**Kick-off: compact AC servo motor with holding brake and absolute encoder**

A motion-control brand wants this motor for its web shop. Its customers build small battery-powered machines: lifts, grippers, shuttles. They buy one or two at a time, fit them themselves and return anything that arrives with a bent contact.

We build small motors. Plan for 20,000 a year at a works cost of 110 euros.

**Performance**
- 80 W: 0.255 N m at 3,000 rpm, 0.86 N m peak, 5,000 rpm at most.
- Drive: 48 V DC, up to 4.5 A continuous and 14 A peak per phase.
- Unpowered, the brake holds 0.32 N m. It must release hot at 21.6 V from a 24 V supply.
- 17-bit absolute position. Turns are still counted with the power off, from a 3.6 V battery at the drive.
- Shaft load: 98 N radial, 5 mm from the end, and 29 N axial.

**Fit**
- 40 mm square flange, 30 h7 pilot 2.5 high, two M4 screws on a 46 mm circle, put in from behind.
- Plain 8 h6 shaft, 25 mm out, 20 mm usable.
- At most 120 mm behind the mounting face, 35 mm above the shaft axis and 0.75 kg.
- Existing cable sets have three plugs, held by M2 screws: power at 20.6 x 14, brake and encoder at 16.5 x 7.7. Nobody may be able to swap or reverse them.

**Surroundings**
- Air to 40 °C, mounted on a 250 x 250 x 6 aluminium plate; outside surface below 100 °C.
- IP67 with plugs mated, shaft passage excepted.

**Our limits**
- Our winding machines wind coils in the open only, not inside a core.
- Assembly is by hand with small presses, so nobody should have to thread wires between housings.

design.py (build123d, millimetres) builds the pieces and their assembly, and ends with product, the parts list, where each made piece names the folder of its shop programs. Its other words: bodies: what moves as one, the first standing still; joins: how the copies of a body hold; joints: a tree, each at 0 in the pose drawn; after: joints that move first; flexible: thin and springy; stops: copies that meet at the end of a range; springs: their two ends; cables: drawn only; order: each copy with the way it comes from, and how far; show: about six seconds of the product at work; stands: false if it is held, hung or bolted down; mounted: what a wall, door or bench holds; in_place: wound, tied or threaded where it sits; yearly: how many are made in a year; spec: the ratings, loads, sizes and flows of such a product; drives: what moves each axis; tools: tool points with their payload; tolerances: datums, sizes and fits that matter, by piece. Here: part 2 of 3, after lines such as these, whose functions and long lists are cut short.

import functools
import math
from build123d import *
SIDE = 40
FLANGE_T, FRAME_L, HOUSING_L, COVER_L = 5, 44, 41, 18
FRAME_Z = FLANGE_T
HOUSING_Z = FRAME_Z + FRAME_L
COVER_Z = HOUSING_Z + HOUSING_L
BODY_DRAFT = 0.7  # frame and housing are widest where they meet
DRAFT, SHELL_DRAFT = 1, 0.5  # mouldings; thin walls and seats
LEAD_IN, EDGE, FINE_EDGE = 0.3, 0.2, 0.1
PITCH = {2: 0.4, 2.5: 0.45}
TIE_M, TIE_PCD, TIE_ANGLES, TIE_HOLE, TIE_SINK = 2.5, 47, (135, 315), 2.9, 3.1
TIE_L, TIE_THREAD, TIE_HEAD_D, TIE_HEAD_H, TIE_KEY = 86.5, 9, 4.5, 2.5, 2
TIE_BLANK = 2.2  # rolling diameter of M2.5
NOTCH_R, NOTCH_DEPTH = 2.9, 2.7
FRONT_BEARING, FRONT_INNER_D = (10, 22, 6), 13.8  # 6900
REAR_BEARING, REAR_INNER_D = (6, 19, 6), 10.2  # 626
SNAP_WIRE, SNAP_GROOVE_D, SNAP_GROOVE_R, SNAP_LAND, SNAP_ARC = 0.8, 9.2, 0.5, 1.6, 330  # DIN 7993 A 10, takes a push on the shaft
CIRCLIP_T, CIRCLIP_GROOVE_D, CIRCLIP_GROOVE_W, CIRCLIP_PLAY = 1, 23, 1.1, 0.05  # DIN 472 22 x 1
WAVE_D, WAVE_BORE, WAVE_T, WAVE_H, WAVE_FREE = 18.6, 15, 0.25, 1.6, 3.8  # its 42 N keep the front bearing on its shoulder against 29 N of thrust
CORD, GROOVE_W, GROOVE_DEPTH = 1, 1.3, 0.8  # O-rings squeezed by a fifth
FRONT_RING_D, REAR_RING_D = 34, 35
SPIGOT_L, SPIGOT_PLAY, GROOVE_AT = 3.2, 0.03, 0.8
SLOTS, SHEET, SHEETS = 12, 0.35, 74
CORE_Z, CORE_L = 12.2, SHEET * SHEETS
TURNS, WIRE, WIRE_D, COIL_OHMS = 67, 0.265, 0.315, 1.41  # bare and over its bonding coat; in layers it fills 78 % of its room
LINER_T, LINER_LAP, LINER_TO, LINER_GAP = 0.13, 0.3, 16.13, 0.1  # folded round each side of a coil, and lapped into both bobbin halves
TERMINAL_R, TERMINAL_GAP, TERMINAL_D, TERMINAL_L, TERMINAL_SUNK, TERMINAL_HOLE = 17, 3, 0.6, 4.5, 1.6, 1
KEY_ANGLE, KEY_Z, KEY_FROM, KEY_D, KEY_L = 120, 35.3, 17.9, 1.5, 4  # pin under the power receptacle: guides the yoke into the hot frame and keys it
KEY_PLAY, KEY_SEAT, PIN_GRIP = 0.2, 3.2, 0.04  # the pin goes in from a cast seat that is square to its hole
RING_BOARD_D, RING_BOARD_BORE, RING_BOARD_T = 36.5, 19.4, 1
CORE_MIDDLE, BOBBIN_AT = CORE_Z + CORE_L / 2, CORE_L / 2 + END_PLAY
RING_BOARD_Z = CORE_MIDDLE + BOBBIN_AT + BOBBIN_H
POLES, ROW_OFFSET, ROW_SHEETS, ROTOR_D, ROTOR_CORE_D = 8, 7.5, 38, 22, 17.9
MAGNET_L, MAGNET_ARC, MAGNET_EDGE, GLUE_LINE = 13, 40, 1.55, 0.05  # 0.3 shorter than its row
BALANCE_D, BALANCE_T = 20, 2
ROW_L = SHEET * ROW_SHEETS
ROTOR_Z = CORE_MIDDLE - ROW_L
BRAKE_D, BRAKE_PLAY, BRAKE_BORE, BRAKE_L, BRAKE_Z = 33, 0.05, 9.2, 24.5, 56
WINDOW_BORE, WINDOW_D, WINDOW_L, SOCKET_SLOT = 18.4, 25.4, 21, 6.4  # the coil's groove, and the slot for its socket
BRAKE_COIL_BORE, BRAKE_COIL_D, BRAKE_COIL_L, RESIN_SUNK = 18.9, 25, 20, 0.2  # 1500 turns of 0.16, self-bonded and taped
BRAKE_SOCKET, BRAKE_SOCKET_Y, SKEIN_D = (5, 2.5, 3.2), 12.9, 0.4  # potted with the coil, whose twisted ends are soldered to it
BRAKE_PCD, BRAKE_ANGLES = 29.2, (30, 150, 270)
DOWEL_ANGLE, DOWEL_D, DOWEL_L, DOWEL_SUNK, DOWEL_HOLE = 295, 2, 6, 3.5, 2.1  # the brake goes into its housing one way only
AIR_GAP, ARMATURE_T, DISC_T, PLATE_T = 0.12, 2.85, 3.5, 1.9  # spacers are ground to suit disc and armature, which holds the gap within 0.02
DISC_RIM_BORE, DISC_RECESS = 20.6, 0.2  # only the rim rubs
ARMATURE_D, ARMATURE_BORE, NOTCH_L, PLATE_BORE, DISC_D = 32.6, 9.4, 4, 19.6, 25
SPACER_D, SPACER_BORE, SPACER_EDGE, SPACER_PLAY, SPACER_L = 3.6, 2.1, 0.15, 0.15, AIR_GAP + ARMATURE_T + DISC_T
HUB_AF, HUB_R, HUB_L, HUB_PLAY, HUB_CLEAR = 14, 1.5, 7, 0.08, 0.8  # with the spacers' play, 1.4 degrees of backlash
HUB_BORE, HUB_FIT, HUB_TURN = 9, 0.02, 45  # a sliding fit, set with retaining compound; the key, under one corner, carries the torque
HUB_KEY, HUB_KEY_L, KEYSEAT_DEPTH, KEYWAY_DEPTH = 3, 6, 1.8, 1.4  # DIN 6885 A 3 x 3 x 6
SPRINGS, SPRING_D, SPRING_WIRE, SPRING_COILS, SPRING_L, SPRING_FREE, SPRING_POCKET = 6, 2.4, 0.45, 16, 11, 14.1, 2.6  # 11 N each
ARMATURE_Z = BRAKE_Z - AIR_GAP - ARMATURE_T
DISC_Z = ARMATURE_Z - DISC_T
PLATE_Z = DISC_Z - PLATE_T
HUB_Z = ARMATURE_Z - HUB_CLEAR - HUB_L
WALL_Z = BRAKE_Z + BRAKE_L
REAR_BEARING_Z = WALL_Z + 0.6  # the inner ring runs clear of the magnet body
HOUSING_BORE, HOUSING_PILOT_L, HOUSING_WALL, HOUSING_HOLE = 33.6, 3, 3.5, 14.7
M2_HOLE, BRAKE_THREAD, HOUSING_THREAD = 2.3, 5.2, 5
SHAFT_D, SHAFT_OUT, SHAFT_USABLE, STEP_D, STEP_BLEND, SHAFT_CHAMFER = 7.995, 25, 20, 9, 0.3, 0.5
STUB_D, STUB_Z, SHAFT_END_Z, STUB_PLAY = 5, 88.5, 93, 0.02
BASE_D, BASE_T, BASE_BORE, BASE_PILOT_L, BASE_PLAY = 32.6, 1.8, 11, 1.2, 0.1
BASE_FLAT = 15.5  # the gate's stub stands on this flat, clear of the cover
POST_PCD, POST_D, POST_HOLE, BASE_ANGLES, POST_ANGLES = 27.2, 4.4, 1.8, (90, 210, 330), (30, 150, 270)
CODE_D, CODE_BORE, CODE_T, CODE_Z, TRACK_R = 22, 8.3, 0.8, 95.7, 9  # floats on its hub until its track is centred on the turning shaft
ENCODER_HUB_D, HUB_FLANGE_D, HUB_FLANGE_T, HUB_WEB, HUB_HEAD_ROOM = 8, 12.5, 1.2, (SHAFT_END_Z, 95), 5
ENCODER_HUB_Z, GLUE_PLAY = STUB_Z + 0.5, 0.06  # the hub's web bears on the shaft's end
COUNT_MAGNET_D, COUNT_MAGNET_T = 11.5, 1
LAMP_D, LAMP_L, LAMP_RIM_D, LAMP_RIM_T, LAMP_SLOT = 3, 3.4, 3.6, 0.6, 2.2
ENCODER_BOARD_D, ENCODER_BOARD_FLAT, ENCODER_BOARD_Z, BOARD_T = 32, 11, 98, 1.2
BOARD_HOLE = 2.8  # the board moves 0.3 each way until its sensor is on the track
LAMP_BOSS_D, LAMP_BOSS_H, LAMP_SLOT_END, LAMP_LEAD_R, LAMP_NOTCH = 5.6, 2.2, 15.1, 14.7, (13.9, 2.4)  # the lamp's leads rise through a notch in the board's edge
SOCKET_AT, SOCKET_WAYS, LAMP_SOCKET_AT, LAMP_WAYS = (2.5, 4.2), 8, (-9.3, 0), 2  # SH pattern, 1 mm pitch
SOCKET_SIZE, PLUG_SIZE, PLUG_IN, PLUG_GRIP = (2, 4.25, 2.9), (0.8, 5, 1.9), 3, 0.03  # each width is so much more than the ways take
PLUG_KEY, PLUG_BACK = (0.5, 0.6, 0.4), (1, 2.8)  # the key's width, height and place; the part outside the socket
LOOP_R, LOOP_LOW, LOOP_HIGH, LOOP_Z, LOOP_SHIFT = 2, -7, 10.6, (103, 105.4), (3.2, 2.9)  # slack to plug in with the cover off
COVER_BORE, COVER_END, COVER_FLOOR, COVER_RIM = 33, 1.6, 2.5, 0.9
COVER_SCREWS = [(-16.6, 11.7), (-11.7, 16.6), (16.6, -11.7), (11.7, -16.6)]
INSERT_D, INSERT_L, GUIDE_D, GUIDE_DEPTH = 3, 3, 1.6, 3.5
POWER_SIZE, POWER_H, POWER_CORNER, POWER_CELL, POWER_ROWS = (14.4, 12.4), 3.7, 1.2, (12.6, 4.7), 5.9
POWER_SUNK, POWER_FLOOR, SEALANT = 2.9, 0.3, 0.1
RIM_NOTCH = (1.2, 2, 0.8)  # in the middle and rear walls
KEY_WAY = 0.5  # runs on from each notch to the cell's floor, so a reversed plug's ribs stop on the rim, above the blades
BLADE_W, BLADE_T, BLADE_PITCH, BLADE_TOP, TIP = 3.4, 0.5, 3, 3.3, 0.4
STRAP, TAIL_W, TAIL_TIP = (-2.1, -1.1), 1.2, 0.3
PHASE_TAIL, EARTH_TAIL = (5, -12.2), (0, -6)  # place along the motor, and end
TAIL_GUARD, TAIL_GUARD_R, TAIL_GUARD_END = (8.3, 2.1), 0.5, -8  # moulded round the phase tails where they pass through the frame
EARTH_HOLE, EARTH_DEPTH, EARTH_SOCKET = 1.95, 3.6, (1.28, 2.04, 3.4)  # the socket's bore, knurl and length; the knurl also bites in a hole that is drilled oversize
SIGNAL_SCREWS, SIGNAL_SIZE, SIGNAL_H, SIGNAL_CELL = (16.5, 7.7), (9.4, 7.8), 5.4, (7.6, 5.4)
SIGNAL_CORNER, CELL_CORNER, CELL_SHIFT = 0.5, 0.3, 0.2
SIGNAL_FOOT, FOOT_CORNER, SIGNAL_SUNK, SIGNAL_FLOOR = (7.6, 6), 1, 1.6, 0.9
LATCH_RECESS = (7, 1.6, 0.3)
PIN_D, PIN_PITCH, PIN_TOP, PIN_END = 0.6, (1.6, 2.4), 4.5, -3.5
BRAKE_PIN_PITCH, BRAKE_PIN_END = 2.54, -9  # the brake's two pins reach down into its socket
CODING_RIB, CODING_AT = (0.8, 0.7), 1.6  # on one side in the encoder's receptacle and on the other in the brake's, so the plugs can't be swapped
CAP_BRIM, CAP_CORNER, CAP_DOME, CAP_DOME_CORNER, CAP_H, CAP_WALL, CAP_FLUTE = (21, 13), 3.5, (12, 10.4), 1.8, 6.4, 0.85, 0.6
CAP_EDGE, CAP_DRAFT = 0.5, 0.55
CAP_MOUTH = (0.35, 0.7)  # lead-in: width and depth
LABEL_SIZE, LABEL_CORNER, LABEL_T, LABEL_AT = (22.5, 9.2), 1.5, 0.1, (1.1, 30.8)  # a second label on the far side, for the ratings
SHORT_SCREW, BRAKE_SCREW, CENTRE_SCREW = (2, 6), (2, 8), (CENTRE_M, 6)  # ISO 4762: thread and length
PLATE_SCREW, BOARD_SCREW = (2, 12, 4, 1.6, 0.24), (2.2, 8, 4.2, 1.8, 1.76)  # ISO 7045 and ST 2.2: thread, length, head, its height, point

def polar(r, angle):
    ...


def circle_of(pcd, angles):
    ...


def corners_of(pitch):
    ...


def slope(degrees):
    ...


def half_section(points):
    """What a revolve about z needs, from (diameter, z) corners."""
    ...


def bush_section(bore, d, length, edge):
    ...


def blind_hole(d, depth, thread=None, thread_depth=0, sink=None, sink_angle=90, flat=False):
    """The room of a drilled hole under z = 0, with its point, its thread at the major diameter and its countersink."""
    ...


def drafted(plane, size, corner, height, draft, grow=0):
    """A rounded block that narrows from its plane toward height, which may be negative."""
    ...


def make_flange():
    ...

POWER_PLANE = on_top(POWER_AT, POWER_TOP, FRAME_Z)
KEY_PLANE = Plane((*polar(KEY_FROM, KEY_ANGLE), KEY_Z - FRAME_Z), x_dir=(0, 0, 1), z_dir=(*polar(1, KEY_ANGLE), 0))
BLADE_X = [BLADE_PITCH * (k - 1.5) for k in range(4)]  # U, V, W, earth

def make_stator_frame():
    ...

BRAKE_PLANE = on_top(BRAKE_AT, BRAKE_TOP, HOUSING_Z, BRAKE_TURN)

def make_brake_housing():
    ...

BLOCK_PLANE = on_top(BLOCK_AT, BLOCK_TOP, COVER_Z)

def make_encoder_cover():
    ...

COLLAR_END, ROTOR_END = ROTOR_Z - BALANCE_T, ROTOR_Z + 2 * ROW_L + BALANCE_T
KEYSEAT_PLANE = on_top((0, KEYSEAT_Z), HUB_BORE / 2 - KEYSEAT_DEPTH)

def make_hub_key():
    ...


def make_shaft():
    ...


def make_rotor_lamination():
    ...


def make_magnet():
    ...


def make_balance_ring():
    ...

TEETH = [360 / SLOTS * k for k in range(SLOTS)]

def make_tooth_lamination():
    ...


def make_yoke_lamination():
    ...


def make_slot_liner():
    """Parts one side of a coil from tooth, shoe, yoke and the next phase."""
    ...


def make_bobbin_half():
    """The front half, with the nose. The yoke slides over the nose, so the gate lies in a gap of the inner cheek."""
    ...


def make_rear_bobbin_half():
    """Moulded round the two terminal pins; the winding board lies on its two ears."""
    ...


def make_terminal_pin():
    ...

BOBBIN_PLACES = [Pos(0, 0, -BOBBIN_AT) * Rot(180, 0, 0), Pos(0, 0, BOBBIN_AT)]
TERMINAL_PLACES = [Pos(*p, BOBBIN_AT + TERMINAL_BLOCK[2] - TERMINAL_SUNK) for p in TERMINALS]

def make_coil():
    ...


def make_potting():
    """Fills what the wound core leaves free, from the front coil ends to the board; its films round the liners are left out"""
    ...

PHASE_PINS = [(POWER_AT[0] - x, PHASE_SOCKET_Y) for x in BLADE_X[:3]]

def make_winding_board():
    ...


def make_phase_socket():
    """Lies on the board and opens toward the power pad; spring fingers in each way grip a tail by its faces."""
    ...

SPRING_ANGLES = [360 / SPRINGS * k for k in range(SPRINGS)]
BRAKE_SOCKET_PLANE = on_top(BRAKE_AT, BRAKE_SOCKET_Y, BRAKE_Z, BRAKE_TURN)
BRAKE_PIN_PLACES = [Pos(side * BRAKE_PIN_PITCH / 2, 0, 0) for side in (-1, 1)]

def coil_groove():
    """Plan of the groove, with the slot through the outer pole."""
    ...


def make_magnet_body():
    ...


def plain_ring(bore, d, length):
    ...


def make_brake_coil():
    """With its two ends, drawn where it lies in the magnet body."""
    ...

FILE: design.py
def make_brake_socket():
    with BuildPart() as socket:
        Box(*BRAKE_SOCKET, align=(Align.CENTER, Align.CENTER, Align.MIN))
        with Locations((0, 0, BRAKE_SOCKET[2])):
            with Locations(*BRAKE_PIN_PLACES):
                add(blind_hole(PIN_D - PLUG_GRIP, BRAKE_SOCKET[2] - EDGE, sink=2.5 * PIN_D, flat=True), mode=Mode.SUBTRACT)
    return socket.part


def make_brake_potting():
    """Bonds coil and socket into the magnet body, and stays under its pole faces and the socket's mouth."""
    with BuildPart() as resin:
        extrude(Pos(0, 0, RESIN_SUNK) * coil_groove(), WINDOW_L - RESIN_SUNK, dir=(0, 0, 1))
        split(bisect_by=Plane.XZ.offset(-BRAKE_SOCKET_Y - BRAKE_SOCKET[2] + 2 * LEAD_IN), keep=Keep.TOP)
        add(make_brake_coil(), mode=Mode.SUBTRACT)
        with Locations(BRAKE_SOCKET_PLANE):
            Box(*BRAKE_SOCKET, align=(Align.CENTER, Align.CENTER, Align.MIN), mode=Mode.SUBTRACT)
    return resin.part


def make_brake_spring():
    return plain_ring(SPRING_D - 2 * SPRING_WIRE, SPRING_D, SPRING_L)


def make_armature():
    with BuildPart() as armature:
        with BuildSketch():
            Circle(ARMATURE_D / 2)
            Circle(ARMATURE_BORE / 2, mode=Mode.SUBTRACT)
            with PolarLocations((BRAKE_PCD + NOTCH_L) / 2, len(BRAKE_ANGLES), BRAKE_ANGLES[0]):
                SlotCenterToCenter(NOTCH_L, SPACER_D + SPACER_PLAY, mode=Mode.SUBTRACT)
        extrude(amount=ARMATURE_T)
    return armature.part


def make_brake_plate():
    with BuildPart() as plate:
        with BuildSketch():
            Circle(BRAKE_D / 2)
            Circle(PLATE_BORE / 2, mode=Mode.SUBTRACT)
            with Locations(*circle_of(BRAKE_PCD, BRAKE_ANGLES)):
                Circle(M2_HOLE / 2, mode=Mode.SUBTRACT)
        extrude(amount=PLATE_T)
    return plate.part


def disc_blank(stock=0):
    low, high = DISC_RECESS, DISC_T - DISC_RECESS
    with BuildPart() as disc:
        revolve(half_section([(0, low), (DISC_RIM_BORE, low), (DISC_RIM_BORE, -stock), (DISC_D, -stock), (DISC_D - 2 * DISC_T * slope(DRAFT), DISC_T + stock),
                              (DISC_RIM_BORE, DISC_T + stock), (DISC_RIM_BORE, high), (0, high)]), Axis.Z)
        with BuildSketch():
            RectangleRounded(HUB_AF + HUB_PLAY - 2 * stock, HUB_AF + HUB_PLAY - 2 * stock, HUB_R)
        extrude(amount=DISC_T, mode=Mode.SUBTRACT)
    return disc.part


def make_friction_disc():
    return disc_blank()


def hub_square():
    """Its lead-in for the disc ends in a flat, for the punch."""
    with BuildPart() as hub:
        with BuildSketch():
            RectangleRounded(HUB_AF, HUB_AF, HUB_R)
        extrude(amount=HUB_L - LEAD_IN)
        add(drafted(Plane.XY.offset(HUB_L - LEAD_IN), (HUB_AF, HUB_AF), HUB_R, LEAD_IN, 50, -EDGE))
    return hub.part


def hub_bore(d):
    with BuildSketch() as bore:
        Circle(d / 2)
        with Locations(Rot(0, 0, 90 - HUB_TURN)):
            Rectangle(HUB_BORE / 2 + KEYWAY_DEPTH, HUB_KEY, align=(Align.MIN, Align.CENTER))
    return bore.sketch


def make_brake_hub():
    with BuildPart() as hub:
        add(hub_square())
        extrude(hub_bore(HUB_BORE), HUB_L, dir=(0, 0, 1), mode=Mode.SUBTRACT)
        revolve(half_section([(0, 0), (HUB_BORE + 2 * EDGE, 0), (HUB_BORE - 2 * EDGE, 2 * EDGE), (0, 2 * EDGE)]), Axis.Z, mode=Mode.SUBTRACT)
    return hub.part


def make_spacer():
    with BuildPart() as spacer:
        revolve(half_section([(SPACER_BORE, 0), (SPACER_D - 2 * SPACER_EDGE, 0), (SPACER_D, SPACER_EDGE), (SPACER_D, SPACER_L), (SPACER_BORE, SPACER_L)]), Axis.Z)
    return spacer.part


# ---------------------------------------------------------------- Encoder
POST_H = ENCODER_BOARD_Z - COVER_Z
HUB_END, DISC_SEAT = CODE_Z + CODE_T + COUNT_MAGNET_T - ENCODER_HUB_Z, CODE_Z - ENCODER_HUB_Z
WEB_FRONT, WEB_REAR = (z - ENCODER_HUB_Z for z in HUB_WEB)
HUB_OUTSIDE = [(ENCODER_HUB_D - 2 * LEAD_IN, 0), (ENCODER_HUB_D, LEAD_IN), (ENCODER_HUB_D, DISC_SEAT - HUB_FLANGE_T), (HUB_FLANGE_D, DISC_SEAT - HUB_FLANGE_T),
               (HUB_FLANGE_D, DISC_SEAT), (ENCODER_HUB_D, DISC_SEAT), (ENCODER_HUB_D, HUB_END - LEAD_IN), (ENCODER_HUB_D - 2 * LEAD_IN, HUB_END)]
HUB_INSIDE = [(HUB_HEAD_ROOM, HUB_END), (HUB_HEAD_ROOM, WEB_REAR), (TIE_HOLE, WEB_REAR), (TIE_HOLE, WEB_FRONT), (STUB_D, WEB_FRONT), (STUB_D, EDGE), (STUB_D + 2 * EDGE, 0)]


def make_encoder_hub():
    with BuildPart() as hub:
        revolve(half_section(HUB_OUTSIDE + HUB_INSIDE), Axis.Z)
    return hub.part


def make_encoder_base():
    seat = BASE_T + LAMP_RIM_T
    with BuildPart() as base:
        pilot = HOUSING_HOLE - BASE_PLAY
        revolve(half_section([(BASE_BORE, -BASE_PILOT_L), (pilot - 2 * LEAD_IN, -BASE_PILOT_L), (pilot, LEAD_IN - BASE_PILOT_L), (pilot, 0),
                              (BASE_D, 0), (BASE_D, BASE_T - LEAD_IN), (BASE_D - 2 * LEAD_IN, BASE_T), (BASE_BORE + EDGE, BASE_T)]), Axis.Z)
        split(bisect_by=Plane.YZ.offset(BASE_FLAT), keep=Keep.BOTTOM)
        with BuildSketch(Plane.XY.offset(BASE_T)):
            with Locations(*circle_of(POST_PCD, POST_ANGLES)):
                Circle(POST_D / 2)
        extrude(amount=POST_H - BASE_T, taper=DRAFT)
        with BuildSketch(Plane.XY.offset(BASE_T)):
            with Locations((-TRACK_R, 0)):
                Circle(LAMP_BOSS_D / 2)
        extrude(amount=LAMP_BOSS_H, taper=DRAFT)
        with BuildSketch(Plane.XY.offset(POST_H)):
            with Locations(*circle_of(POST_PCD, POST_ANGLES)):
                Circle(POST_HOLE / 2)
        extrude(amount=POST_H, dir=(0, 0, -1), taper=SHELL_DRAFT, mode=Mode.SUBTRACT)
        with Locations(*circle_of(POST_PCD, BASE_ANGLES)):
            Hole(M2_HOLE / 2)
        with Locations((-TRACK_R, 0)):
            Hole((LAMP_D + EDGE) / 2)
            Cylinder((LAMP_RIM_D + EDGE) / 2, seat, align=(Align.CENTER, Align.CENTER, Align.MIN), mode=Mode.SUBTRACT)
            Box(LAMP_SLOT_END - TRACK_R, LAMP_SLOT, BASE_T, align=(Align.MAX, Align.CENTER, Align.MIN), mode=Mode.SUBTRACT)
    return base.part


def make_code_disc():
    return plain_ring(CODE_BORE, CODE_D, CODE_T)


def make_count_magnet():
    return plain_ring(ENCODER_HUB_D + GLUE_PLAY, COUNT_MAGNET_D, COUNT_MAGNET_T)


def make_lamp():
    with BuildPart() as lamp:
        revolve(half_section([(0, 0), (LAMP_RIM_D, 0), (LAMP_RIM_D, LAMP_RIM_T), (LAMP_D, LAMP_RIM_T), (LAMP_D, LAMP_L), (0, LAMP_L)]), Axis.Z)
        fillet(lamp.edges().sort_by(Axis.Z)[-1], 1.2)
    return lamp.part


def make_encoder_board():
    with BuildPart() as board:
        with BuildSketch():
            Circle(ENCODER_BOARD_D / 2)
            with Locations((0, ENCODER_BOARD_FLAT)):
                Rectangle(SIDE, SIDE, align=(Align.CENTER, Align.MIN), mode=Mode.SUBTRACT)
            with Locations(*circle_of(POST_PCD, POST_ANGLES)):
                Circle(BOARD_HOLE / 2, mode=Mode.SUBTRACT)
            with Locations((-LAMP_NOTCH[0] - SIDE / 2, 0)):
                SlotOverall(SIDE, LAMP_NOTCH[1], mode=Mode.SUBTRACT)
        extrude(amount=BOARD_T)
    return board.part


def make_plug(ways, play=0):
    """Its nose is at y = 0; the rib on one side is its key."""
    width = ways + PLUG_SIZE[0]
    with BuildPart() as plug:
        Box(width + play, PLUG_SIZE[1], PLUG_SIZE[2] + play, align=(Align.CENTER, Align.MIN, Align.CENTER))
        with Locations((width / 2, 0, PLUG_KEY[2])):
            Box(PLUG_KEY[0] + play, PLUG_SIZE[1], PLUG_KEY[1] + play, align=(Align.CENTER, Align.MIN, Align.CENTER))
        with Locations((0, PLUG_IN, 0)):
            Box(ways + PLUG_BACK[0], PLUG_SIZE[1] - PLUG_IN, PLUG_BACK[1], align=(Align.CENTER, Align.MIN, Align.CENTER))
    return plug.part


PLUG_PLACE = Pos(0, SOCKET_SIZE[1] / 2 - PLUG_IN, SOCKET_SIZE[2] / 2)


def make_socket(ways):
    with BuildPart() as socket:
        Box(ways + SOCKET_SIZE[0], *SOCKET_SIZE[1:], align=(Align.CENTER, Align.CENTER, Align.MIN))
        add(PLUG_PLACE * make_plug(ways, -PLUG_GRIP), mode=Mode.SUBTRACT)
    return socket.part


# ---------------------------------------------------------------- Connectors, caps and labels
def contact_corners(tail_at, tail_end):
    """Two blades on one strap, and the tail: along the motor, and height over the pad."""
    near, far = (POWER_ROWS - BLADE_W) / 2, (POWER_ROWS + BLADE_W) / 2
    (low, high), front, back = STRAP, tail_at - TAIL_W / 2, tail_at + TAIL_W / 2
    tail = [(front, low), (front, tail_end + TAIL_TIP), (front + TAIL_TIP, tail_end), (back - TAIL_TIP, tail_end), (back, tail_end + TAIL_TIP)]
    shoulder = [(back, high), (far, high)] if back > far else [(back, low), (far, low)]
    return [(-far, low), *tail, *shoulder, (far, BLADE_TOP - TIP), (far - TIP, BLADE_TOP), (near + TIP, BLADE_TOP), (near, BLADE_TOP - TIP), (near, high),
            (-near, high), (-near, BLADE_TOP - TIP), (-near - TIP, BLADE_TOP), (TIP - far, BLADE_TOP), (-far, BLADE_TOP - TIP)]


def flat_contact(tail):
    with BuildPart() as contact:
        with BuildSketch():
            Polygon(*contact_corners(*tail), align=None)
        extrude(amount=BLADE_T, dir=(0, 0, 1))
    return contact.part


def make_power_contact():
    return flat_contact(PHASE_TAIL)


def make_earth_contact():
    return flat_contact(EARTH_TAIL)


CONTACT_PLACES = [Location(Plane.YZ.offset(x - BLADE_T / 2)) for x in BLADE_X]
PIN_PLACES = [Pos(PIN_PITCH[0] * (i - 1.5), PIN_PITCH[1] * (j - 0.5), 0) for j in (1, 0) for i in range(4)]


def placed_contacts():
    return [*[place * make_power_contact() for place in CONTACT_PLACES[:3]], CONTACT_PLACES[3] * make_earth_contact()]


def make_earth_socket():
    return plain_ring(*EARTH_SOCKET)


def power_receptacle_shell():
    with BuildPart() as shell:
        add(drafted(Plane.XY.offset(-POWER_SUNK), POWER_SIZE, POWER_CORNER, POWER_SUNK + POWER_H, SHELL_DRAFT))
        add(drafted(Plane((BLADE_X[1], PHASE_TAIL[0], -POWER_SUNK)), TAIL_GUARD, TAIL_GUARD_R, TAIL_GUARD_END + POWER_SUNK, SHELL_DRAFT))
        for y in (-POWER_ROWS / 2, POWER_ROWS / 2):
            add(drafted(Plane((0, y, POWER_H)), POWER_CELL, CELL_CORNER, -POWER_H - POWER_FLOOR, SHELL_DRAFT), mode=Mode.SUBTRACT)
        with Locations((0, POWER_ROWS / 2, POWER_H)):
            with GridLocations(2 * BLADE_PITCH, POWER_ROWS, 2, 2):
                Box(RIM_NOTCH[0], RIM_NOTCH[1], 2 * RIM_NOTCH[2], mode=Mode.SUBTRACT)
        with BuildSketch(Plane((0, POWER_CELL[1] / 2, POWER_H))):
            with GridLocations(2 * BLADE_PITCH, POWER_ROWS, 2, 2):
                Rectangle(RIM_NOTCH[0], 2 * KEY_WAY)
        extrude(amount=-POWER_H - POWER_FLOOR, taper=SHELL_DRAFT, mode=Mode.SUBTRACT)
    return shell.part


def make_power_receptacle():
    contacts = placed_contacts()
    with BuildPart() as receptacle:
        add(power_receptacle_shell())
        add(contacts, mode=Mode.SUBTRACT)
    return receptacle.part


def round_pin(end):
    with BuildPart() as pin:
        revolve(half_section([(0, end), (PIN_D / 2, end), (PIN_D, end + TIP), (PIN_D, PIN_TOP - TIP), (PIN_D / 2, PIN_TOP), (0, PIN_TOP)]), Axis.Z)
    return pin.part


def make_signal_pin():
    return round_pin(PIN_END)


def make_brake_pin():
    return round_pin(BRAKE_PIN_END)


def coded_shell(rib_x):
    with BuildPart() as shell:
        add(drafted(Plane.XY, SIGNAL_SIZE, SIGNAL_CORNER, SIGNAL_H, SHELL_DRAFT))
        add(drafted(Plane.XY, SIGNAL_FOOT, FOOT_CORNER, -SIGNAL_SUNK, DRAFT))
        add(drafted(Plane((0, CELL_SHIFT, SIGNAL_H)), SIGNAL_CELL, CELL_CORNER, SIGNAL_FLOOR - SIGNAL_H, SHELL_DRAFT), mode=Mode.SUBTRACT)
        with BuildSketch(Plane((rib_x, CELL_SHIFT + SIGNAL_CELL[1] / 2, SIGNAL_FLOOR))):
            Rectangle(CODING_RIB[0], 2 * CODING_RIB[1])
        extrude(amount=SIGNAL_H - SIGNAL_FLOOR, taper=SHELL_DRAFT)
        with Locations((0, -SIGNAL_SIZE[1] / 2, SIGNAL_H / 3)):  # the plug's latch catches here
            Box(LATCH_RECESS[0], 2 * LATCH_RECESS[2], LATCH_RECESS[1], mode=Mode.SUBTRACT)
    return shell.part


def make_signal_receptacle():
    with BuildPart() as receptacle:
        add(coded_shell(CODING_AT))
        with Locations(*PIN_PLACES):
            add(make_signal_pin(), mode=Mode.SUBTRACT)
    return receptacle.part


def make_brake_receptacle():
    with BuildPart() as receptacle:
        add(coded_shell(-CODING_AT))
        with Locations(*BRAKE_PIN_PLACES):
            add(make_brake_pin(), mode=Mode.SUBTRACT)
    return receptacle.part


def cap_outline(wall, height):
    """The dome's plan; a flute on each side is a rib inside that grips the receptacle."""
    (w, d), inset = CAP_DOME, wall + height * slope(CAP_DRAFT)
    with BuildSketch(Plane.XY.offset(height)) as outline:
        RectangleRounded(w - 2 * inset, d - 2 * inset, CAP_DOME_CORNER - inset)
        with Locations((w / 2 + CAP_FLUTE, 0), (-w / 2 - CAP_FLUTE, 0), (0, d / 2 + CAP_FLUTE), (0, -d / 2 - CAP_FLUTE)):
            Circle(2 * CAP_FLUTE + inset, mode=Mode.SUBTRACT)
    return outline.sketch


def make_cap():
    with BuildPart() as cap:
        add(drafted(Plane.XY, CAP_BRIM, CAP_CORNER, CAP_WALL, DRAFT))
        loft([cap_outline(0, 0), cap_outline(0, CAP_H)], ruled=True)
        fillet(cap.edges().group_by(Axis.Z)[-1], CAP_EDGE)
        loft([cap_outline(CAP_WALL - CAP_MOUTH[0], 0), cap_outline(CAP_WALL, CAP_MOUTH[1]), cap_outline(CAP_WALL, CAP_H - CAP_WALL)], ruled=True, mode=Mode.SUBTRACT)
    return cap.part


def make_label():
    with BuildPart() as label:
        with BuildSketch():
            RectangleRounded(*LABEL_SIZE, LABEL_CORNER)
        extrude(amount=LABEL_T)
    return label.part


# ---------------------------------------------------------------- Fasteners, bearings and seals
def headed(m, length, head_d, head_h, key, shank=None, thread=0):
    """A socket screw: the head bears on z = 0."""
    waist = [(m, thread - length), (shank, thread - length), (shank, 0)] if shank else [(m, 0)]
    with BuildPart() as screw:
        revolve(half_section([(0, -length), (0.76 * m, -length), (m, 0.12 * m - length), *waist, (head_d, 0), (head_d, 0.9 * head_h),
                              (head_d - 0.2 * head_h, head_h), (0, head_h)]), Axis.Z)
        with BuildSketch(Plane.XY.offset(head_h)):
            RegularPolygon(key / 2, 6, major_radius=False)
        extrude(amount=-0.55 * head_h, mode=Mode.SUBTRACT)
    return screw.part


def make_tie_bolt():
    return headed(TIE_M, TIE_L, TIE_HEAD_D, TIE_HEAD_H, TIE_KEY, TIE_BLANK, TIE_THREAD)


def make_cap_screw(m, length):
    head_d, key = {2: (3.8, 1.5), 2.5: (4.5, 2)}[m]
    return headed(m, length, head_d, m, key)


def make_pan_screw(d, length, head_d, head_h, point):
    with BuildPart() as screw:
        revolve(half_section([(0, -length), (d - 0.5 if point < 1 else 0.4, -length), (d, point - length), (d, 0), (head_d, 0), (head_d, head_h / 2), (0.62 * head_d, head_h), (0, head_h)]), Axis.Z)
        with BuildSketch(Plane.XY.offset(head_h)):
            Rectangle(d, 0.45)
            Rectangle(0.45, d)
        extrude(amount=-0.6 * head_h, mode=Mode.SUBTRACT)
    return screw.part


def make_spring_pin(d, length):
    """ISO 8752, closed as it is in its hole."""
    with BuildPart() as pin:
        revolve(bush_section(0.55 * d, d + PIN_GRIP, length, FINE_EDGE), Axis.Z)
    return pin.part


def make_inner_ring(bearing, inner_d):
    return plain_ring(bearing[0], inner_d, bearing[2])

def make_outer_ring(bearing, inner_d):
    """With its balls and seals."""
    with BuildPart() as ring:
        bore, d, width = inner_d + 0.1, bearing[1], bearing[2]
        lip = d - (d - bore) * 0.4
        revolve(half_section([(bore, 0.3), (lip, 0.3), (lip, 0), (d, 0), (d, width), (lip, width), (lip, width - 0.3), (bore, width - 0.3)]), Axis.Z)
    return ring.part


def make_circlip():
    with BuildPart() as clip:
        with BuildSketch():
            Circle(CIRCLIP_GROOVE_D / 2)
            with Locations((0, 0.5)):
                Circle(CIRCLIP_GROOVE_D / 2 - 2, mode=Mode.SUBTRACT)
            with Locations(*circle_of(CIRCLIP_GROOVE_D - 4.4, (66, 114))):
                Circle(1.9)
                Circle(1, mode=Mode.SUBTRACT)
            with Locations((0, CIRCLIP_GROOVE_D / 2)):
                Rectangle(4, 8, mode=Mode.SUBTRACT)
        extrude(amount=CIRCLIP_T)
    return clip.part


def make_snap_ring():
    with BuildPart() as ring:
        with BuildSketch(Plane.XZ):
            with Locations(((SNAP_GROOVE_D + SNAP_WIRE) / 2, 0)):
                Circle(SNAP_WIRE / 2)
        revolve(axis=Axis.Z, revolution_arc=SNAP_ARC)
    return ring.part


def make_wave_washer():
    """Three turns, crest to crest; drawn as the room that they take when fitted."""
    return plain_ring(WAVE_BORE, WAVE_D, WAVE_H)


def make_o_ring(bore):
    with BuildPart() as ring:
        Torus((bore + CORD) / 2, CORD / 2)
    return ring.part


def make_insert():
    with BuildPart() as insert:
        revolve(half_section([(2, 0), (INSERT_D, 0), (INSERT_D, -INSERT_L), (2, -INSERT_L)]), Axis.Z)
    return insert.part


# ---------------------------------------------------------------- Assembly
MOTOR = Location(Plane((0, 0, SIDE / 2), x_dir=(-1, 0, 0), z_dir=(0, 1, 0)))
POWER = MOTOR * Pos(0, 0, FRAME_Z) * Location(POWER_PLANE)
SIGNALS = [MOTOR * Pos(0, 0, HOUSING_Z) * Location(BRAKE_PLANE), MOTOR * Pos(0, 0, COVER_Z) * Location(BLOCK_PLANE)]


def at(z, xy=(0, 0), turn=0):
    return MOTOR * Pos(*xy, z) * Rot(0, 0, turn)


def label_place(side):
    x = SIDE / 2 - (HOUSING_Z - LABEL_AT[1]) * slope(BODY_DRAFT)
    return MOTOR * Location(Plane((side * x, *LABEL_AT), x_dir=(side * slope(BODY_DRAFT), 0, 1), z_dir=(side, 0, -slope(BODY_DRAFT))))


WOUND = [at(CORE_MIDDLE, turn=a) for a in TEETH]
MAGNET_ANGLES = [360 / POLES * k + ROW_OFFSET * row for row in (0, 1) for k in range(POLES)]
SOCKET, LAMP_SOCKET = at(ENCODER_BOARD_Z + BOARD_T, SOCKET_AT), at(ENCODER_BOARD_Z + BOARD_T, LAMP_SOCKET_AT, 90)

if __name__ == "__main__":
    rotor_lamination, tooth_lamination, yoke_lamination = make_rotor_lamination(), make_tooth_lamination(), make_yoke_lamination()
    magnet, balance_ring, liner, coil = make_magnet(), make_balance_ring(), make_slot_liner(), make_coil()
    front_half, rear_half, terminal = make_bobbin_half(), make_rear_bobbin_half(), make_terminal_pin()
    spring, spacer, tie_bolt, o_ring, insert, label = make_brake_spring(), make_spacer(), make_tie_bolt(), make_o_ring(REAR_RING_D), make_insert(), make_label()
    contact, pin, brake_pin, cap = make_power_contact(), make_signal_pin(), make_brake_pin(), make_cap()
    plate_screw, board_screw = make_pan_screw(*PLATE_SCREW), make_pan_screw(*BOARD_SCREW)
    brake_screw, short_screw = make_cap_screw(*BRAKE_SCREW), make_cap_screw(*SHORT_SCREW)
    assembly = Compound(children=[
        at(0) * make_flange(),  # Flange-1
        at(FRAME_Z) * make_stator_frame(),  # Stator frame-1
        at(HOUSING_Z) * make_brake_housing(),  # Brake housing-1
        at(COVER_Z) * make_encoder_cover(),  # Encoder cover-1
        *[at(COVER_Z - NOTCH_DEPTH, p) * tie_bolt for p in circle_of(TIE_PCD, TIE_ANGLES)],  # Tie bolt
        *[at(COVER_Z + COVER_FLOOR, p) * short_screw for p in COVER_SCREWS],  # Cover screw
        at(FLANGE_T + GROOVE_AT + GROOVE_W / 2) * make_o_ring(FRONT_RING_D),  # Flange O-ring-1
        at(HOUSING_Z - GROOVE_AT - GROOVE_W / 2) * o_ring,  # Housing O-ring-1
        at(COVER_Z + GROOVE_DEPTH / 2) * o_ring,  # Housing O-ring-2
        at(0) * make_outer_ring(FRONT_BEARING, FRONT_INNER_D),  # Front bearing outer ring-1
        at(0) * make_inner_ring(FRONT_BEARING, FRONT_INNER_D),  # Front bearing inner ring-1
        at(FRONT_BEARING[2]) * make_circlip(),  # Circlip-1
        at(-SNAP_WIRE / 2) * make_snap_ring(),  # Snap ring-1
        at(REAR_BEARING_Z) * make_outer_ring(REAR_BEARING, REAR_INNER_D),  # Rear bearing outer ring-1
        at(REAR_BEARING_Z) * make_inner_ring(REAR_BEARING, REAR_INNER_D),  # Rear bearing inner ring-1
        at(REAR_BEARING_Z + REAR_BEARING[2]) * make_wave_washer(),  # Wave washer-1
        at(0) * make_shaft(),  # Shaft-1
        MOTOR * Location(KEYSEAT_PLANE) * make_hub_key(),  # Hub key-1
        *[at(z) * balance_ring for z in (COLLAR_END, ROTOR_END - BALANCE_T)],  # Balance ring
        *[at(ROTOR_Z + SHEET * k, turn=ROW_OFFSET * (k // ROW_SHEETS)) * rotor_lamination for k in range(2 * ROW_SHEETS)],  # Rotor lamination
        *[at(ROTOR_Z + ROW_L * (k // POLES + 0.5), turn=a) * magnet for k, a in enumerate(MAGNET_ANGLES)],  # Magnet
        *[at(CORE_Z + SHEET * k) * tooth_lamination for k in range(SHEETS)],  # Tooth lamination
        *[at(CORE_Z + SHEET * k) * yoke_lamination for k in range(SHEETS)],  # Yoke lamination
        *[tooth * BOBBIN_PLACES[0] * front_half for tooth in WOUND],  # Bobbin half
        *[tooth * BOBBIN_PLACES[1] * rear_half for tooth in WOUND],  # Rear bobbin half
        *[tooth * place * terminal for tooth in WOUND for place in TERMINAL_PLACES],  # Terminal pin
        *[tooth * Rot(flip, 0, 0) * liner for tooth in WOUND for flip in (0, 180)],  # Slot liner
        *[tooth * coil for tooth in WOUND],  # Coil
        at(CORE_MIDDLE) * make_potting(),  # Potting-1
        at(FRAME_Z) * Location(KEY_PLANE) * make_spring_pin(KEY_D, KEY_L),  # Stator pin-1
        at(RING_BOARD_Z) * make_winding_board(),  # Winding board-1
        at(RING_BOARD_Z + RING_BOARD_T, PHASE_PINS[1]) * make_phase_socket(),  # Phase socket-1
        at(BRAKE_Z) * make_magnet_body(),  # Magnet body-1
        at(WALL_Z - DOWEL_SUNK, polar(BRAKE_PCD / 2, DOWEL_ANGLE)) * make_spring_pin(DOWEL_D, DOWEL_L),  # Brake dowel-1
        at(BRAKE_Z) * make_brake_coil(),  # Brake coil-1
        at(BRAKE_Z) * Location(BRAKE_SOCKET_PLANE) * make_brake_socket(),  # Brake socket-1
        at(BRAKE_Z) * make_brake_potting(),  # Brake potting-1
        *[at(BRAKE_Z - AIR_GAP, p) * spring for p in circle_of(BRAKE_PCD, SPRING_ANGLES)],  # Brake spring
        at(ARMATURE_Z) * make_armature(),  # Armature-1
        at(DISC_Z, turn=HUB_TURN) * make_friction_disc(),  # Friction disc-1
        at(HUB_Z, turn=HUB_TURN) * make_brake_hub(),  # Brake hub-1
        at(PLATE_Z) * make_brake_plate(),  # Brake plate-1
        *[at(DISC_Z, p) * spacer for p in circle_of(BRAKE_PCD, BRAKE_ANGLES)],  # Spacer
        *[at(PLATE_Z, p) * Rot(180, 0, 0) * plate_screw for p in circle_of(BRAKE_PCD, BRAKE_ANGLES)],  # Plate screw
        *[at(WALL_Z + HOUSING_WALL, p) * brake_screw for p in circle_of(BRAKE_PCD, BRAKE_ANGLES)],  # Brake screw
        at(COVER_Z) * make_encoder_base(),  # Encoder base-1
        *[at(COVER_Z + BASE_T, p) * short_screw for p in circle_of(POST_PCD, BASE_ANGLES)],  # Base screw
        at(COVER_Z + BASE_T, (-TRACK_R, 0)) * make_lamp(),  # Lamp-1
        at(ENCODER_HUB_Z) * make_encoder_hub(),  # Encoder hub-1
        at(CODE_Z) * make_code_disc(),  # Code disc-1
        at(CODE_Z + CODE_T) * make_count_magnet(),  # Count magnet-1
        at(HUB_WEB[1]) * make_cap_screw(*CENTRE_SCREW),  # Centre screw-1
        at(ENCODER_BOARD_Z) * make_encoder_board(),  # Encoder board-1
        *[at(ENCODER_BOARD_Z + BOARD_T, p) * board_screw for p in circle_of(POST_PCD, POST_ANGLES)],  # Board screw
        SOCKET * make_socket(SOCKET_WAYS),  # Encoder socket-1
        SOCKET * PLUG_PLACE * make_plug(SOCKET_WAYS),  # Encoder plug-1
        LAMP_SOCKET * make_socket(LAMP_WAYS),  # Lamp socket-1
        LAMP_SOCKET * PLUG_PLACE * make_plug(LAMP_WAYS),  # Lamp plug-1
        POWER * make_power_receptacle(),  # Power receptacle-1
        *[POWER * place * contact for place in CONTACT_PLACES[:3]],  # Power contact
        POWER * CONTACT_PLACES[3] * make_earth_contact(),  # Earth contact-1
        POWER * Pos(BLADE_X[3], EARTH_TAIL[0], -POWER_SUNK - EARTH_SOCKET[2]) * make_earth_socket(),  # Earth socket-1
        SIGNALS[0] * make_brake_receptacle(),  # Brake receptacle-1
        *[SIGNALS[0] * spot * brake_pin for spot in BRAKE_PIN_PLACES],  # Brake pin
        SIGNALS[1] * make_signal_receptacle(),  # Signal receptacle-1
        *[SIGNALS[1] * spot * pin for spot in PIN_PLACES],  # Signal pin
        *[SIGNALS[1] * Pos(*p) * insert for p in corners_of(SIGNAL_SCREWS)],  # Insert
        *[place * cap for place in SIGNALS],  # Cap
        *[label_place(side) * label for side in (-1, 1)],  # Label
    ])


# ---------------------------------------------------------------- Product
def point(place, *local):
    return [round(v, 3) for v in (place * Pos(*local)).position]


def copies(name, last, first=1):
    return [f"{name}-{k}" for k in range(first, last + 1)]


def one_by_one(names, way, travel):
    return [{"put": [name], "from": way, "travel": travel} for name in names]


def made(material, finish, folder):
    return {"folder": folder, "material": material, "finish": finish}


def lead(d, colour, *stations):
    return {"d": d, "finish": f"{colour} plastic", "through": [["stator", place, way] for place, way in stations]}


def way_of(x, y, z):
    """A direction in the motor's own axes."""
    return [round(v, 3) for v in Vector(-x, z, y).normalized()]


FRONT, REAR, UP, DOWN = [0, -1, 0], [0, 1, 0], [0, 0, 1], [0, 0, -1]
ROTOR_SHEETS, TOOTH_SHEETS, YOKE_SHEETS = copies("Rotor lamination", 2 * ROW_SHEETS), copies("Tooth lamination", SHEETS), copies("Yoke lamination", SHEETS)
MAGNETS, COILS, LINERS, TERMINAL_PINS = copies("Magnet", 2 * POLES), copies("Coil", SLOTS), copies("Slot liner", 2 * SLOTS), copies("Terminal pin", 2 * SLOTS)
FRONT_HALVES, REAR_HALVES = copies("Bobbin half", SLOTS), copies("Rear bobbin half", SLOTS)
CONTACTS, PINS, BRAKE_PINS = [*copies("Power contact", 3), "Earth contact-1"], copies("Signal pin", SOCKET_WAYS), copies("Brake pin", 2)
FRONT_RINGS, REAR_RINGS = ([f"{end} bearing {ring} ring-1" for ring in ("outer", "inner")] for end in ("Front", "Rear"))


def outward(angle):
    return way_of(*polar(1, angle), 0)


def coil_steps(k):
    """Bobbin halves and open liners sit on a mandrel with side plates. The coil is wound on them in layers, the liners are folded shut, and baking makes it rigid."""
    return {"group": f"coil {k + 1}", "steps": [
        {"put": [FRONT_HALVES[k], REAR_HALVES[k]]}, {"put": TERMINAL_PINS[2 * k:2 * k + 2], "from": REAR, "travel": 5},
        {"put": [COILS[k]], "in_place": "wound"}, {"put": LINERS[2 * k:2 * k + 2], "in_place": "wound"}]}


def encoder_lead(k):
    """From the plug in a loop behind the board, then forward past the board's flat and up to its pin."""
    x, y, z = SOCKET_AT[0] + 3.5 - k, SOCKET_AT[1] + SOCKET_SIZE[1] / 2 - PLUG_IN + PLUG_SIZE[1], ENCODER_BOARD_Z + BOARD_T + SOCKET_SIZE[2] / 2
    pin = (MOTOR.inverse() * SIGNALS[1] * PIN_PLACES[k // 2 + 4 * (k % 2)] * Pos(0, 0, PIN_END)).position
    r, (down, up), (across, back) = LOOP_R, LOOP_Z, LOOP_SHIFT
    stations = [((x, y, z), UP), ((x, y + r, z + r), REAR), ((x, y, z + 2 * r), DOWN), ((x, LOOP_LOW, down), DOWN),
                ((x + across / 2, LOOP_LOW - r, (down + up) / 2), way_of(across, 0, up - down)), ((x + across, LOOP_LOW, up), UP),
                ((x + back, LOOP_HIGH, up), UP), ((x + back, LOOP_HIGH + r, up - r), FRONT), ((x + back, LOOP_HIGH + r, pin.Z + r), FRONT),
                ((x + back, LOOP_HIGH + 2 * r, pin.Z), UP), (tuple(pin), UP)]
    return lead(0.6, ("red", "black", "brown", "blue", "pink", "purple", "green")[k], *[(point(MOTOR, *place), way) for place, way in stations])


def lamp_lead(k):
    """Along the slot under the base, up through the board's notch, and round into the plug."""
    y, (x, _, z) = 0.5 - k, (MOTOR.inverse() * LAMP_SOCKET * PLUG_PLACE * Pos(0, PLUG_SIZE[1], 0)).position
    stations = [((-TRACK_R, y, COVER_Z + BASE_T), FRONT), ((-(TRACK_R + LAMP_LEAD_R) / 2, y, COVER_Z + 0.4), way_of(-1, 0, 0)),
                ((-LAMP_LEAD_R, y, COVER_Z + 3), REAR), ((-LAMP_LEAD_R, y, z - LAMP_LEAD_R - x), REAR), ((x, y, z), way_of(1, 0, 0))]
    return lead(0.35, ("red", "black")[k], *[(point(MOTOR, *place), way) for place, way in stations])


LAMINATION, PBT = "electrical steel M270-35A", "PBT-GF30 V0"
product = {
    "name": "AC servo motor, 40 mm, 80 W, with holding brake and absolute encoder",
    "yearly": 20000,
    "pieces": {
        "Flange": {**made("aluminium A380", "aluminium", "flange"), "threads": [{"male": False, "d": TIE_M, "pitch": PITCH[TIE_M], "from": [*p, 0], "to": [*p, FLANGE_T]} for p in circle_of(TIE_PCD, TIE_ANGLES)]},
        "Stator frame": made("aluminium A380", "#262528 paint", "stator_frame"),
        "Brake housing": made("aluminium A380", "#8c8d8a blasted aluminium", "brake_housing"),
        "Encoder cover": made(PBT, "#202022 plastic", "encoder_cover"),
        "Tie bolt": {**made("bolt steel 23MnB4", "blackened steel", "tie_bolt"), "threads": [{"male": True, "d": TIE_M, "pitch": PITCH[TIE_M], "from": [0, 0, TIE_THREAD - TIE_L], "to": [0, 0, -TIE_L]}]},
        "Shaft": made("steel C45", "steel", "shaft"),
        "Balance ring": made("brass C360", "brass", "balance_ring"),
        "Rotor lamination": made(LAMINATION, "steel", "rotor_lamination"),
        "Tooth lamination": made(LAMINATION, "steel", "tooth_lamination"),
        "Yoke lamination": made(LAMINATION, "steel", "yoke_lamination"),
        "Bobbin half": made(PBT, "white plastic", "bobbin_half"),
        "Rear bobbin half": made(PBT, "white plastic", "rear_bobbin_half"),
        "Winding board": made("FR4", "green plastic", "winding_board"),
        "Magnet body": made("sintered steel", "steel", "magnet_body"),
        "Brake spring": made("spring steel", "steel", "brake_spring"),
        "Armature": made("steel DC01", "#55565a steel", "armature"),
        "Brake plate": made("steel DC01", "#55565a steel", "brake_plate"),
        "Friction disc": made("bakelite", "#5a4632 plastic", "friction_disc"),
        "Brake hub": made("sintered steel", "steel", "brake_hub"),
        "Spacer": made("free-cutting steel 11SMnPb30", "steel", "spacer"),
        "Encoder base": made(PBT, "#303032 plastic", "encoder_base"),
        "Encoder hub": made("aluminium 6061-T6", "aluminium", "encoder_hub"),
        "Encoder board": made("FR4", "green plastic", "encoder_board"),
        "Power receptacle": made(PBT, "#161616 plastic", "power_receptacle"),
        "Power contact": made("brass C260", "gold", "power_contact"),
        "Earth contact": made("brass C260", "gold", "earth_contact"),
        "Brake receptacle": made(PBT, "#161616 plastic", "brake_receptacle"),
        "Signal receptacle": made(PBT, "#161616 plastic", "signal_receptacle"),
        "Cap": {**made("LDPE", "#a9adb3 translucent plastic", "cap"), "flexible": True},  # its four ribs are bent 0.15 outward
        "Label": made("PET", "#c9cacb plastic", "label"),
        "Magnet": {"bought": f"NdFeB N48SH arc magnet 7.2 x {MAGNET_L} x 2, nickel-plated", "material": "NdFeB", "finish": "nickel", "grams": 1.25},
        "Coil": {"bought": f"self-bonding enamelled copper wire {WIRE}, class F: {TURNS} turns, {COIL_OHMS} ohm", "material": "copper", "finish": "copper", "grams": 2.3},
        "Brake coil": {"bought": "self-bonding enamelled copper wire 0.16, class F: 1500 turns, taped, 24 V 0.27 A", "material": "copper", "finish": "copper", "grams": 19.5},
        "Slot liner": {"bought": f"aramid insulating tape {2 * (BOBBIN_AT + LINER_LAP):.1f} x {LINER_T}, class F", "material": "aramid paper", "finish": "#e8dcb8 plastic", "grams": 0.04},
        "Terminal pin": {"bought": f"tinned brass terminal pin {TERMINAL_D} x {TERMINAL_L}", "material": "brass", "finish": "tin", "grams": 0.01},
        "Phase socket": {"bought": "right-angle board socket, 3 ways at 3 mm for 1.2 x 0.5 blades, 15 A, 150 C", "material": "PPS-GF40", "finish": "black plastic", "grams": 0.25},
        "Brake socket": {"bought": "socket strip, 2 ways at 2.54 mm for 0.6 pins, 3 A, 150 C", "material": "PPS-GF40", "finish": "black plastic", "grams": 0.1},
        "Potting": {"bought": "heat-conducting epoxy potting resin, class F", "material": "epoxy", "finish": "#c89040 clear plastic", "grams": 5},
        "Brake potting": {"bought": "heat-conducting epoxy potting resin, class F", "material": "epoxy", "finish": "#c89040 clear plastic", "grams": 2},
        "Front bearing outer ring": {"bought": "BEARING 6900"},
        "Front bearing inner ring": {"bought": "BEARING 6900"},
        "Rear bearing outer ring": {"bought": "BEARING 626"},
        "Rear bearing inner ring": {"bought": "BEARING 626"},
        "Circlip": {"bought": "DIN 472 circlip 22 x 1", "material": "spring steel", "finish": "blackened steel", "grams": 0.9, "flexible": True},
        "Snap ring": {"bought": "DIN 7993 A 10 round-wire snap ring", "material": "spring steel", "finish": "blackened steel", "grams": 0.1, "flexible": True},
        "Stator pin": {"bought": f"ISO 8752 spring pin {KEY_D} x {KEY_L}", "material": "spring steel", "finish": "blackened steel", "grams": 0.04},
        "Brake dowel": {"bought": f"ISO 8752 spring pin {DOWEL_D} x {DOWEL_L}", "material": "spring steel", "finish": "blackened steel", "grams": 0.1},
        "Hub key": {"bought": f"DIN 6885 A parallel key {HUB_KEY} x {HUB_KEY} x {HUB_KEY_L}", "material": "steel C45", "finish": "steel", "grams": 0.4},
        "Earth socket": {"bought": "press-in contact socket 2 x 3.4, knurled, with spring fingers for a 1.2 x 0.5 blade, 15 A", "material": "brass", "finish": "tin", "grams": 0.06},
        "Wave washer": {"bought": f"three-turn wave spring washer {WAVE_BORE} x {WAVE_D} x {WAVE_T}, free height {WAVE_FREE}", "material": "spring steel", "finish": "blackened steel", "grams": 0.55},
        "Flange O-ring": {"bought": "ORING 34x1", "material": "rubber FKM"},
        "Housing O-ring": {"bought": "ORING 35x1", "material": "rubber FKM"},
        "Cover screw": {"bought": "ISO4762 M2x6"},
        "Base screw": {"bought": "ISO4762 M2x6"},
        "Brake screw": {"bought": "ISO4762 M2x8"},
        "Plate screw": {"bought": "ISO7045 M2x12"},
        "Centre screw": {"bought": "ISO4762 M2.5x6", "material": "stainless steel 304"},  # not magnetic, so it leads no brake flux to the turn switches
        "Board screw": {"bought": "TAPPING 2.2x8"},
        "Insert": {"bought": "INSERT M2x3"},
        "Lamp": {"bought": "collimated infrared LED 850 nm, 3 mm, 1.5 V 0.03 W", "material": "epoxy", "finish": "clear", "grams": 0.1},
        "Code disc": {"bought": "chrome-on-glass code disc 22 x 8.3 x 0.8, 17 bit", "material": "glass", "finish": "clear", "grams": 0.7},
        "Count magnet": {"bought": "NdFeB ring magnet 11.5 x 8 x 1, magnetised across", "material": "NdFeB", "finish": "nickel", "grams": 0.4},
        "Encoder socket": {"bought": "SH-pattern side-entry socket, 8 ways at 1 mm, 105 C", "material": "PA6", "finish": "#eee6d2 plastic", "grams": 0.15},
        "Encoder plug": {"bought": "SH-pattern plug, 8 ways at 1 mm, 105 C", "material": "PBT", "finish": "white plastic", "grams": 0.1},
        "Lamp socket": {"bought": "SH-pattern side-entry socket, 2 ways at 1 mm, 105 C", "material": "PA6", "finish": "#eee6d2 plastic", "grams": 0.06},
        "Lamp plug": {"bought": "SH-pattern plug, 2 ways at 1 mm, 105 C", "material": "PBT", "finish": "white plastic", "grams": 0.03},
        "Brake pin": {"bought": "gold-plated brass contact pin 0.6 x 13.5, 1 A", "material": "brass", "finish": "gold", "grams": 0.03},
        "Signal pin": {"bought": "gold-plated brass contact pin 0.6 x 8, 1 A", "material": "brass", "finish": "gold", "grams": 0.02},
    },
    "bodies": {
        "stator": ["Flange-1"],
        "rotor": ["Shaft-1", *copies("Balance ring", 2), *ROTOR_SHEETS, *MAGNETS, FRONT_RINGS[1], REAR_RINGS[1], "Snap ring-1", "Hub key-1", "Brake hub-1",
                  "Friction disc-1",  # keyed by the hub's square, along which it floats within the gap
                  "Encoder hub-1", "Code disc-1", "Count magnet-1", "Centre screw-1"],
        "armature": ["Armature-1"],
    },
    "joins": [
        # The laminations carry a bonding varnish and are baked as stacks.
        *[[a, b, "glue"] for stack in (ROTOR_SHEETS, TOOTH_SHEETS, YOKE_SHEETS) for a, b in zip(stack, stack[1:])],
        *[[name, "Shaft-1", "press"] for name in (*ROTOR_SHEETS, *copies("Balance ring", 2), FRONT_RINGS[1], REAR_RINGS[1])],
        ["Brake hub-1", "Shaft-1", "glue"],
        *[[name, ROTOR_SHEETS[ROW_SHEETS // 2 + ROW_SHEETS * (k // POLES)], "glue"] for k, name in enumerate(MAGNETS)],
        *[[name, "Stator frame-1", "press"] for name in YOKE_SHEETS],
        ["Stator pin-1", "Stator frame-1", "press"], ["Earth socket-1", "Stator frame-1", "press"],
        *[[name, "Potting-1", "glue"] for name in (TOOTH_SHEETS[0], YOKE_SHEETS[0], *FRONT_HALVES, *REAR_HALVES, *COILS, "Winding board-1")],
        *[[name, COILS[k // 2], "glue"] for k, name in enumerate(LINERS)],  # by the wire's bonding coat
        *[[name, other, how] for k, name in enumerate(TERMINAL_PINS) for other, how in ((REAR_HALVES[k // 2], "overmould"), (COILS[k // 2], "solder"), ("Winding board-1", "solder"))],
        ["Phase socket-1", "Winding board-1", "solder"],
        [FRONT_RINGS[0], "Flange-1", "press"],
        *[[name, "Brake potting-1", "glue"] for name in ("Magnet body-1", "Brake coil-1", "Brake socket-1")],
        ["Brake coil-1", "Brake socket-1", "solder"], ["Brake dowel-1", "Magnet body-1", "press"],
        ["Lamp-1", "Encoder base-1", "glue"], ["Code disc-1", "Encoder hub-1", "glue"], ["Count magnet-1", "Encoder hub-1", "glue"],
        *[join for kind in ("Encoder", "Lamp") for join in ([f"{kind} socket-1", "Encoder board-1", "solder"], [f"{kind} plug-1", f"{kind} socket-1", "press"])],
        *[[shell, name, "overmould"] for shell, names in (("Power receptacle-1", CONTACTS), ("Brake receptacle-1", BRAKE_PINS), ("Signal receptacle-1", PINS)) for name in names],
        # The receptacles are bedded in silicone sealant.
        ["Power receptacle-1", "Stator frame-1", "glue"], ["Brake receptacle-1", "Brake housing-1", "glue"], ["Signal receptacle-1", "Encoder cover-1", "glue"],
        *[[name, "Encoder cover-1", "press"] for name in copies("Insert", 4)],  # knurled, and melted in
        ["Cap-1", "Brake receptacle-1", "press"], ["Cap-2", "Signal receptacle-1", "press"],
        *[[name, "Stator frame-1", "glue"] for name in copies("Label", 2)],
    ],
    "joints": [
        {"name": "shaft", "type": "hinge", "on": "stator", "moves": "rotor", "at": point(MOTOR, 0, 0, 0), "axis": FRONT, "after": {"brake": AIR_GAP}},
        {"name": "brake", "type": "slide", "on": "stator", "moves": "armature", "at": point(MOTOR, 0, 0, ARMATURE_Z), "axis": REAR, "range": [0, AIR_GAP]},
    ],
    "stops": [{"joint": "brake", "at": 0, "between": ["Armature-1", "Friction disc-1"]}, {"joint": "brake", "at": AIR_GAP, "between": ["Armature-1", "Magnet body-1"]}],
    "springs": [{"copy": f"Brake spring-{k + 1}", "from": ["armature", point(MOTOR, *p, BRAKE_Z - AIR_GAP)], "to": ["stator", point(MOTOR, *p, BRAKE_Z - AIR_GAP + SPRING_L)]}
                for k, p in enumerate(circle_of(BRAKE_PCD, SPRING_ANGLES))],
    "drives": [
        # 2.5 mV/rpm a phase. Warm, it gives 0.272 N m at 4.1 A and 0.92 at 14 A, of which iron and bearings take under 0.02; 5000 rpm at most.
        # Rated on a 250 x 250 x 6 aluminium plate in air at 40 C: 35 W of losses bring the housing to about 90 C and the encoder to 85 C.
        {"joint": "shaft", "by": ["Coil-1", "Magnet-1"], "rated": 0.255, "peak": 0.86, "speed": 30000, "brake": True},
    ],
    "tools": [{"on": "Shaft-1", "at": point(MOTOR, 0, 0, 5 - SHAFT_OUT), "payload_kg": 10}],  # the rated radial load of 98 N as a mass
    # Supply rails, all from the separate drive, which also holds the stop circuit:
    #   phases U, V, W   48 V DC link, 4.1 A rated, 14 A peak: three power contacts, whose tails plug into the phase socket, winding board, twelve coils in star
    #   earth            earth contact, whose tail plugs into a socket that is pressed into the frame
    #   brake            24 V, 0.27 A, switched with a varistor at the drive: two brake pins, which plug into the brake socket, brake coil; a stop cuts it and the springs apply
    #   encoder          5 V, 0.1 A, and 3.6 V battery, 50 uA: signal receptacle, seven leads (supply, RS-485, battery, shield), plug, encoder board
    #   lamp             3.3 V, 8 mA from the encoder board: plug and two leads
    "cables": [*map(encoder_lead, range(7)), *map(lamp_lead, range(2))],
    # Laminations go in as baked stacks, not one by one, and receptacles and rear bobbin halves are moulded round their contacts and pins, not slid on
    "order": [
        {"group": "yoke", "steps": [{"put": YOKE_SHEETS[:1]}, *one_by_one(YOKE_SHEETS[1:], REAR, 5)]},
        *map(coil_steps, range(SLOTS)),
        {"group": "winding board", "steps": [{"put": ["Winding board-1"]}, {"put": ["Phase socket-1"], "from": REAR, "travel": 4}]},
        {"group": "wound stator", "steps": [
            {"put": TOOTH_SHEETS[:1]}, *one_by_one(TOOTH_SHEETS[1:], REAR, 5),
            *[{"put": [f"@coil {k + 1}"], "from": outward(a), "travel": 8} for k, a in enumerate(TEETH)],
            {"put": ["@yoke"], "from": FRONT, "travel": 35},
            {"put": ["@winding board"], "from": REAR, "travel": 8}, {"put": ["Potting-1"], "in_place": "poured"}]},
        {"group": "power connector", "steps": [{"put": CONTACTS}, {"put": ["Power receptacle-1"], "from": UP, "travel": 16}]},
        # The pin is driven against a gauge plug in the frame's bore, so its own length doesn't decide how far it stands in.
        # Only the core's seat is wetted with adhesive. It is cured at 100 C, before the connector goes in, so the bond is at rest in the running motor.
        {"group": "stator", "steps": [
            {"put": ["Stator frame-1"]}, {"put": ["Stator pin-1"], "from": outward(KEY_ANGLE), "travel": 10},
            {"put": ["@wound stator"], "from": REAR, "travel": 45},
            {"put": ["Earth socket-1"], "from": UP, "travel": 8}, {"put": ["@power connector"], "from": UP, "travel": 15}]},
        # The magnets are bonded last, so no press force passes through them.
        {"group": "rotor", "steps": [
            {"put": ["Shaft-1"]}, *one_by_one(["Balance ring-1", *ROTOR_SHEETS, "Balance ring-2"], REAR, 85),
            {"put": ["Hub key-1"], "from": UP, "travel": 5}, {"put": ["Brake hub-1"], "from": REAR, "travel": 60},
            *[{"put": [name], "from": outward(a), "travel": 5} for name, a in zip(MAGNETS, MAGNET_ANGLES)]]},
        {"group": "flange", "steps": [
            {"put": ["Flange-1"]}, {"put": FRONT_RINGS, "from": REAR, "travel": 12}, *one_by_one(["Circlip-1", "Flange O-ring-1"], REAR, 8)]},
        {"group": "brake", "steps": [
            {"put": ["Magnet body-1"]}, {"put": ["Brake dowel-1"], "from": REAR, "travel": 6}, {"put": ["Brake coil-1"], "from": FRONT, "travel": 23},
            {"put": ["Brake socket-1"], "from": UP, "travel": 6}, {"put": ["Brake potting-1"], "in_place": "poured"},
            {"put": copies("Brake spring", SPRINGS), "from": FRONT, "travel": 15}, {"put": copies("Spacer", 3), "from": FRONT, "travel": 8},
            *one_by_one(["Armature-1", "Friction disc-1", "Brake plate-1"], FRONT, 10), {"put": copies("Plate screw", 3), "from": FRONT, "travel": 15}]},
        {"group": "brake connector", "steps": [{"put": BRAKE_PINS}, {"put": ["Brake receptacle-1"], "from": UP, "travel": 12}]},
        # The brake is dowelled, screwed, plugged in and tested in its housing.
        {"group": "housing", "steps": [
            {"put": ["Brake housing-1"]}, {"put": ["Housing O-ring-1"], "from": FRONT, "travel": 6}, {"put": ["Wave washer-1"], "from": FRONT, "travel": 45},
            {"put": REAR_RINGS, "from": FRONT, "travel": 45}, {"put": ["@brake"], "from": FRONT, "travel": 42},
            {"put": copies("Brake screw", 3), "from": REAR, "travel": 18}, {"put": ["@brake connector"], "from": UP, "travel": 12}]},
        {"group": "lamp holder", "steps": [{"put": ["Encoder base-1"]}, {"put": ["Lamp-1"], "from": FRONT, "travel": 8}]},
        {"group": "board", "steps": [{"put": ["Encoder board-1"]}, {"put": ["Encoder socket-1", "Lamp socket-1"], "from": REAR, "travel": 5}]},
        {"group": "encoder connector", "steps": [{"put": PINS}, {"put": ["Signal receptacle-1"], "from": UP, "travel": 12}]},
        {"group": "cover", "steps": [
            {"put": ["Encoder cover-1"]}, {"put": copies("Insert", 4), "from": UP, "travel": 6},
            {"put": ["@encoder connector"], "from": UP, "travel": 8}, {"put": ["Housing O-ring-2"], "from": FRONT, "travel": 4}]},
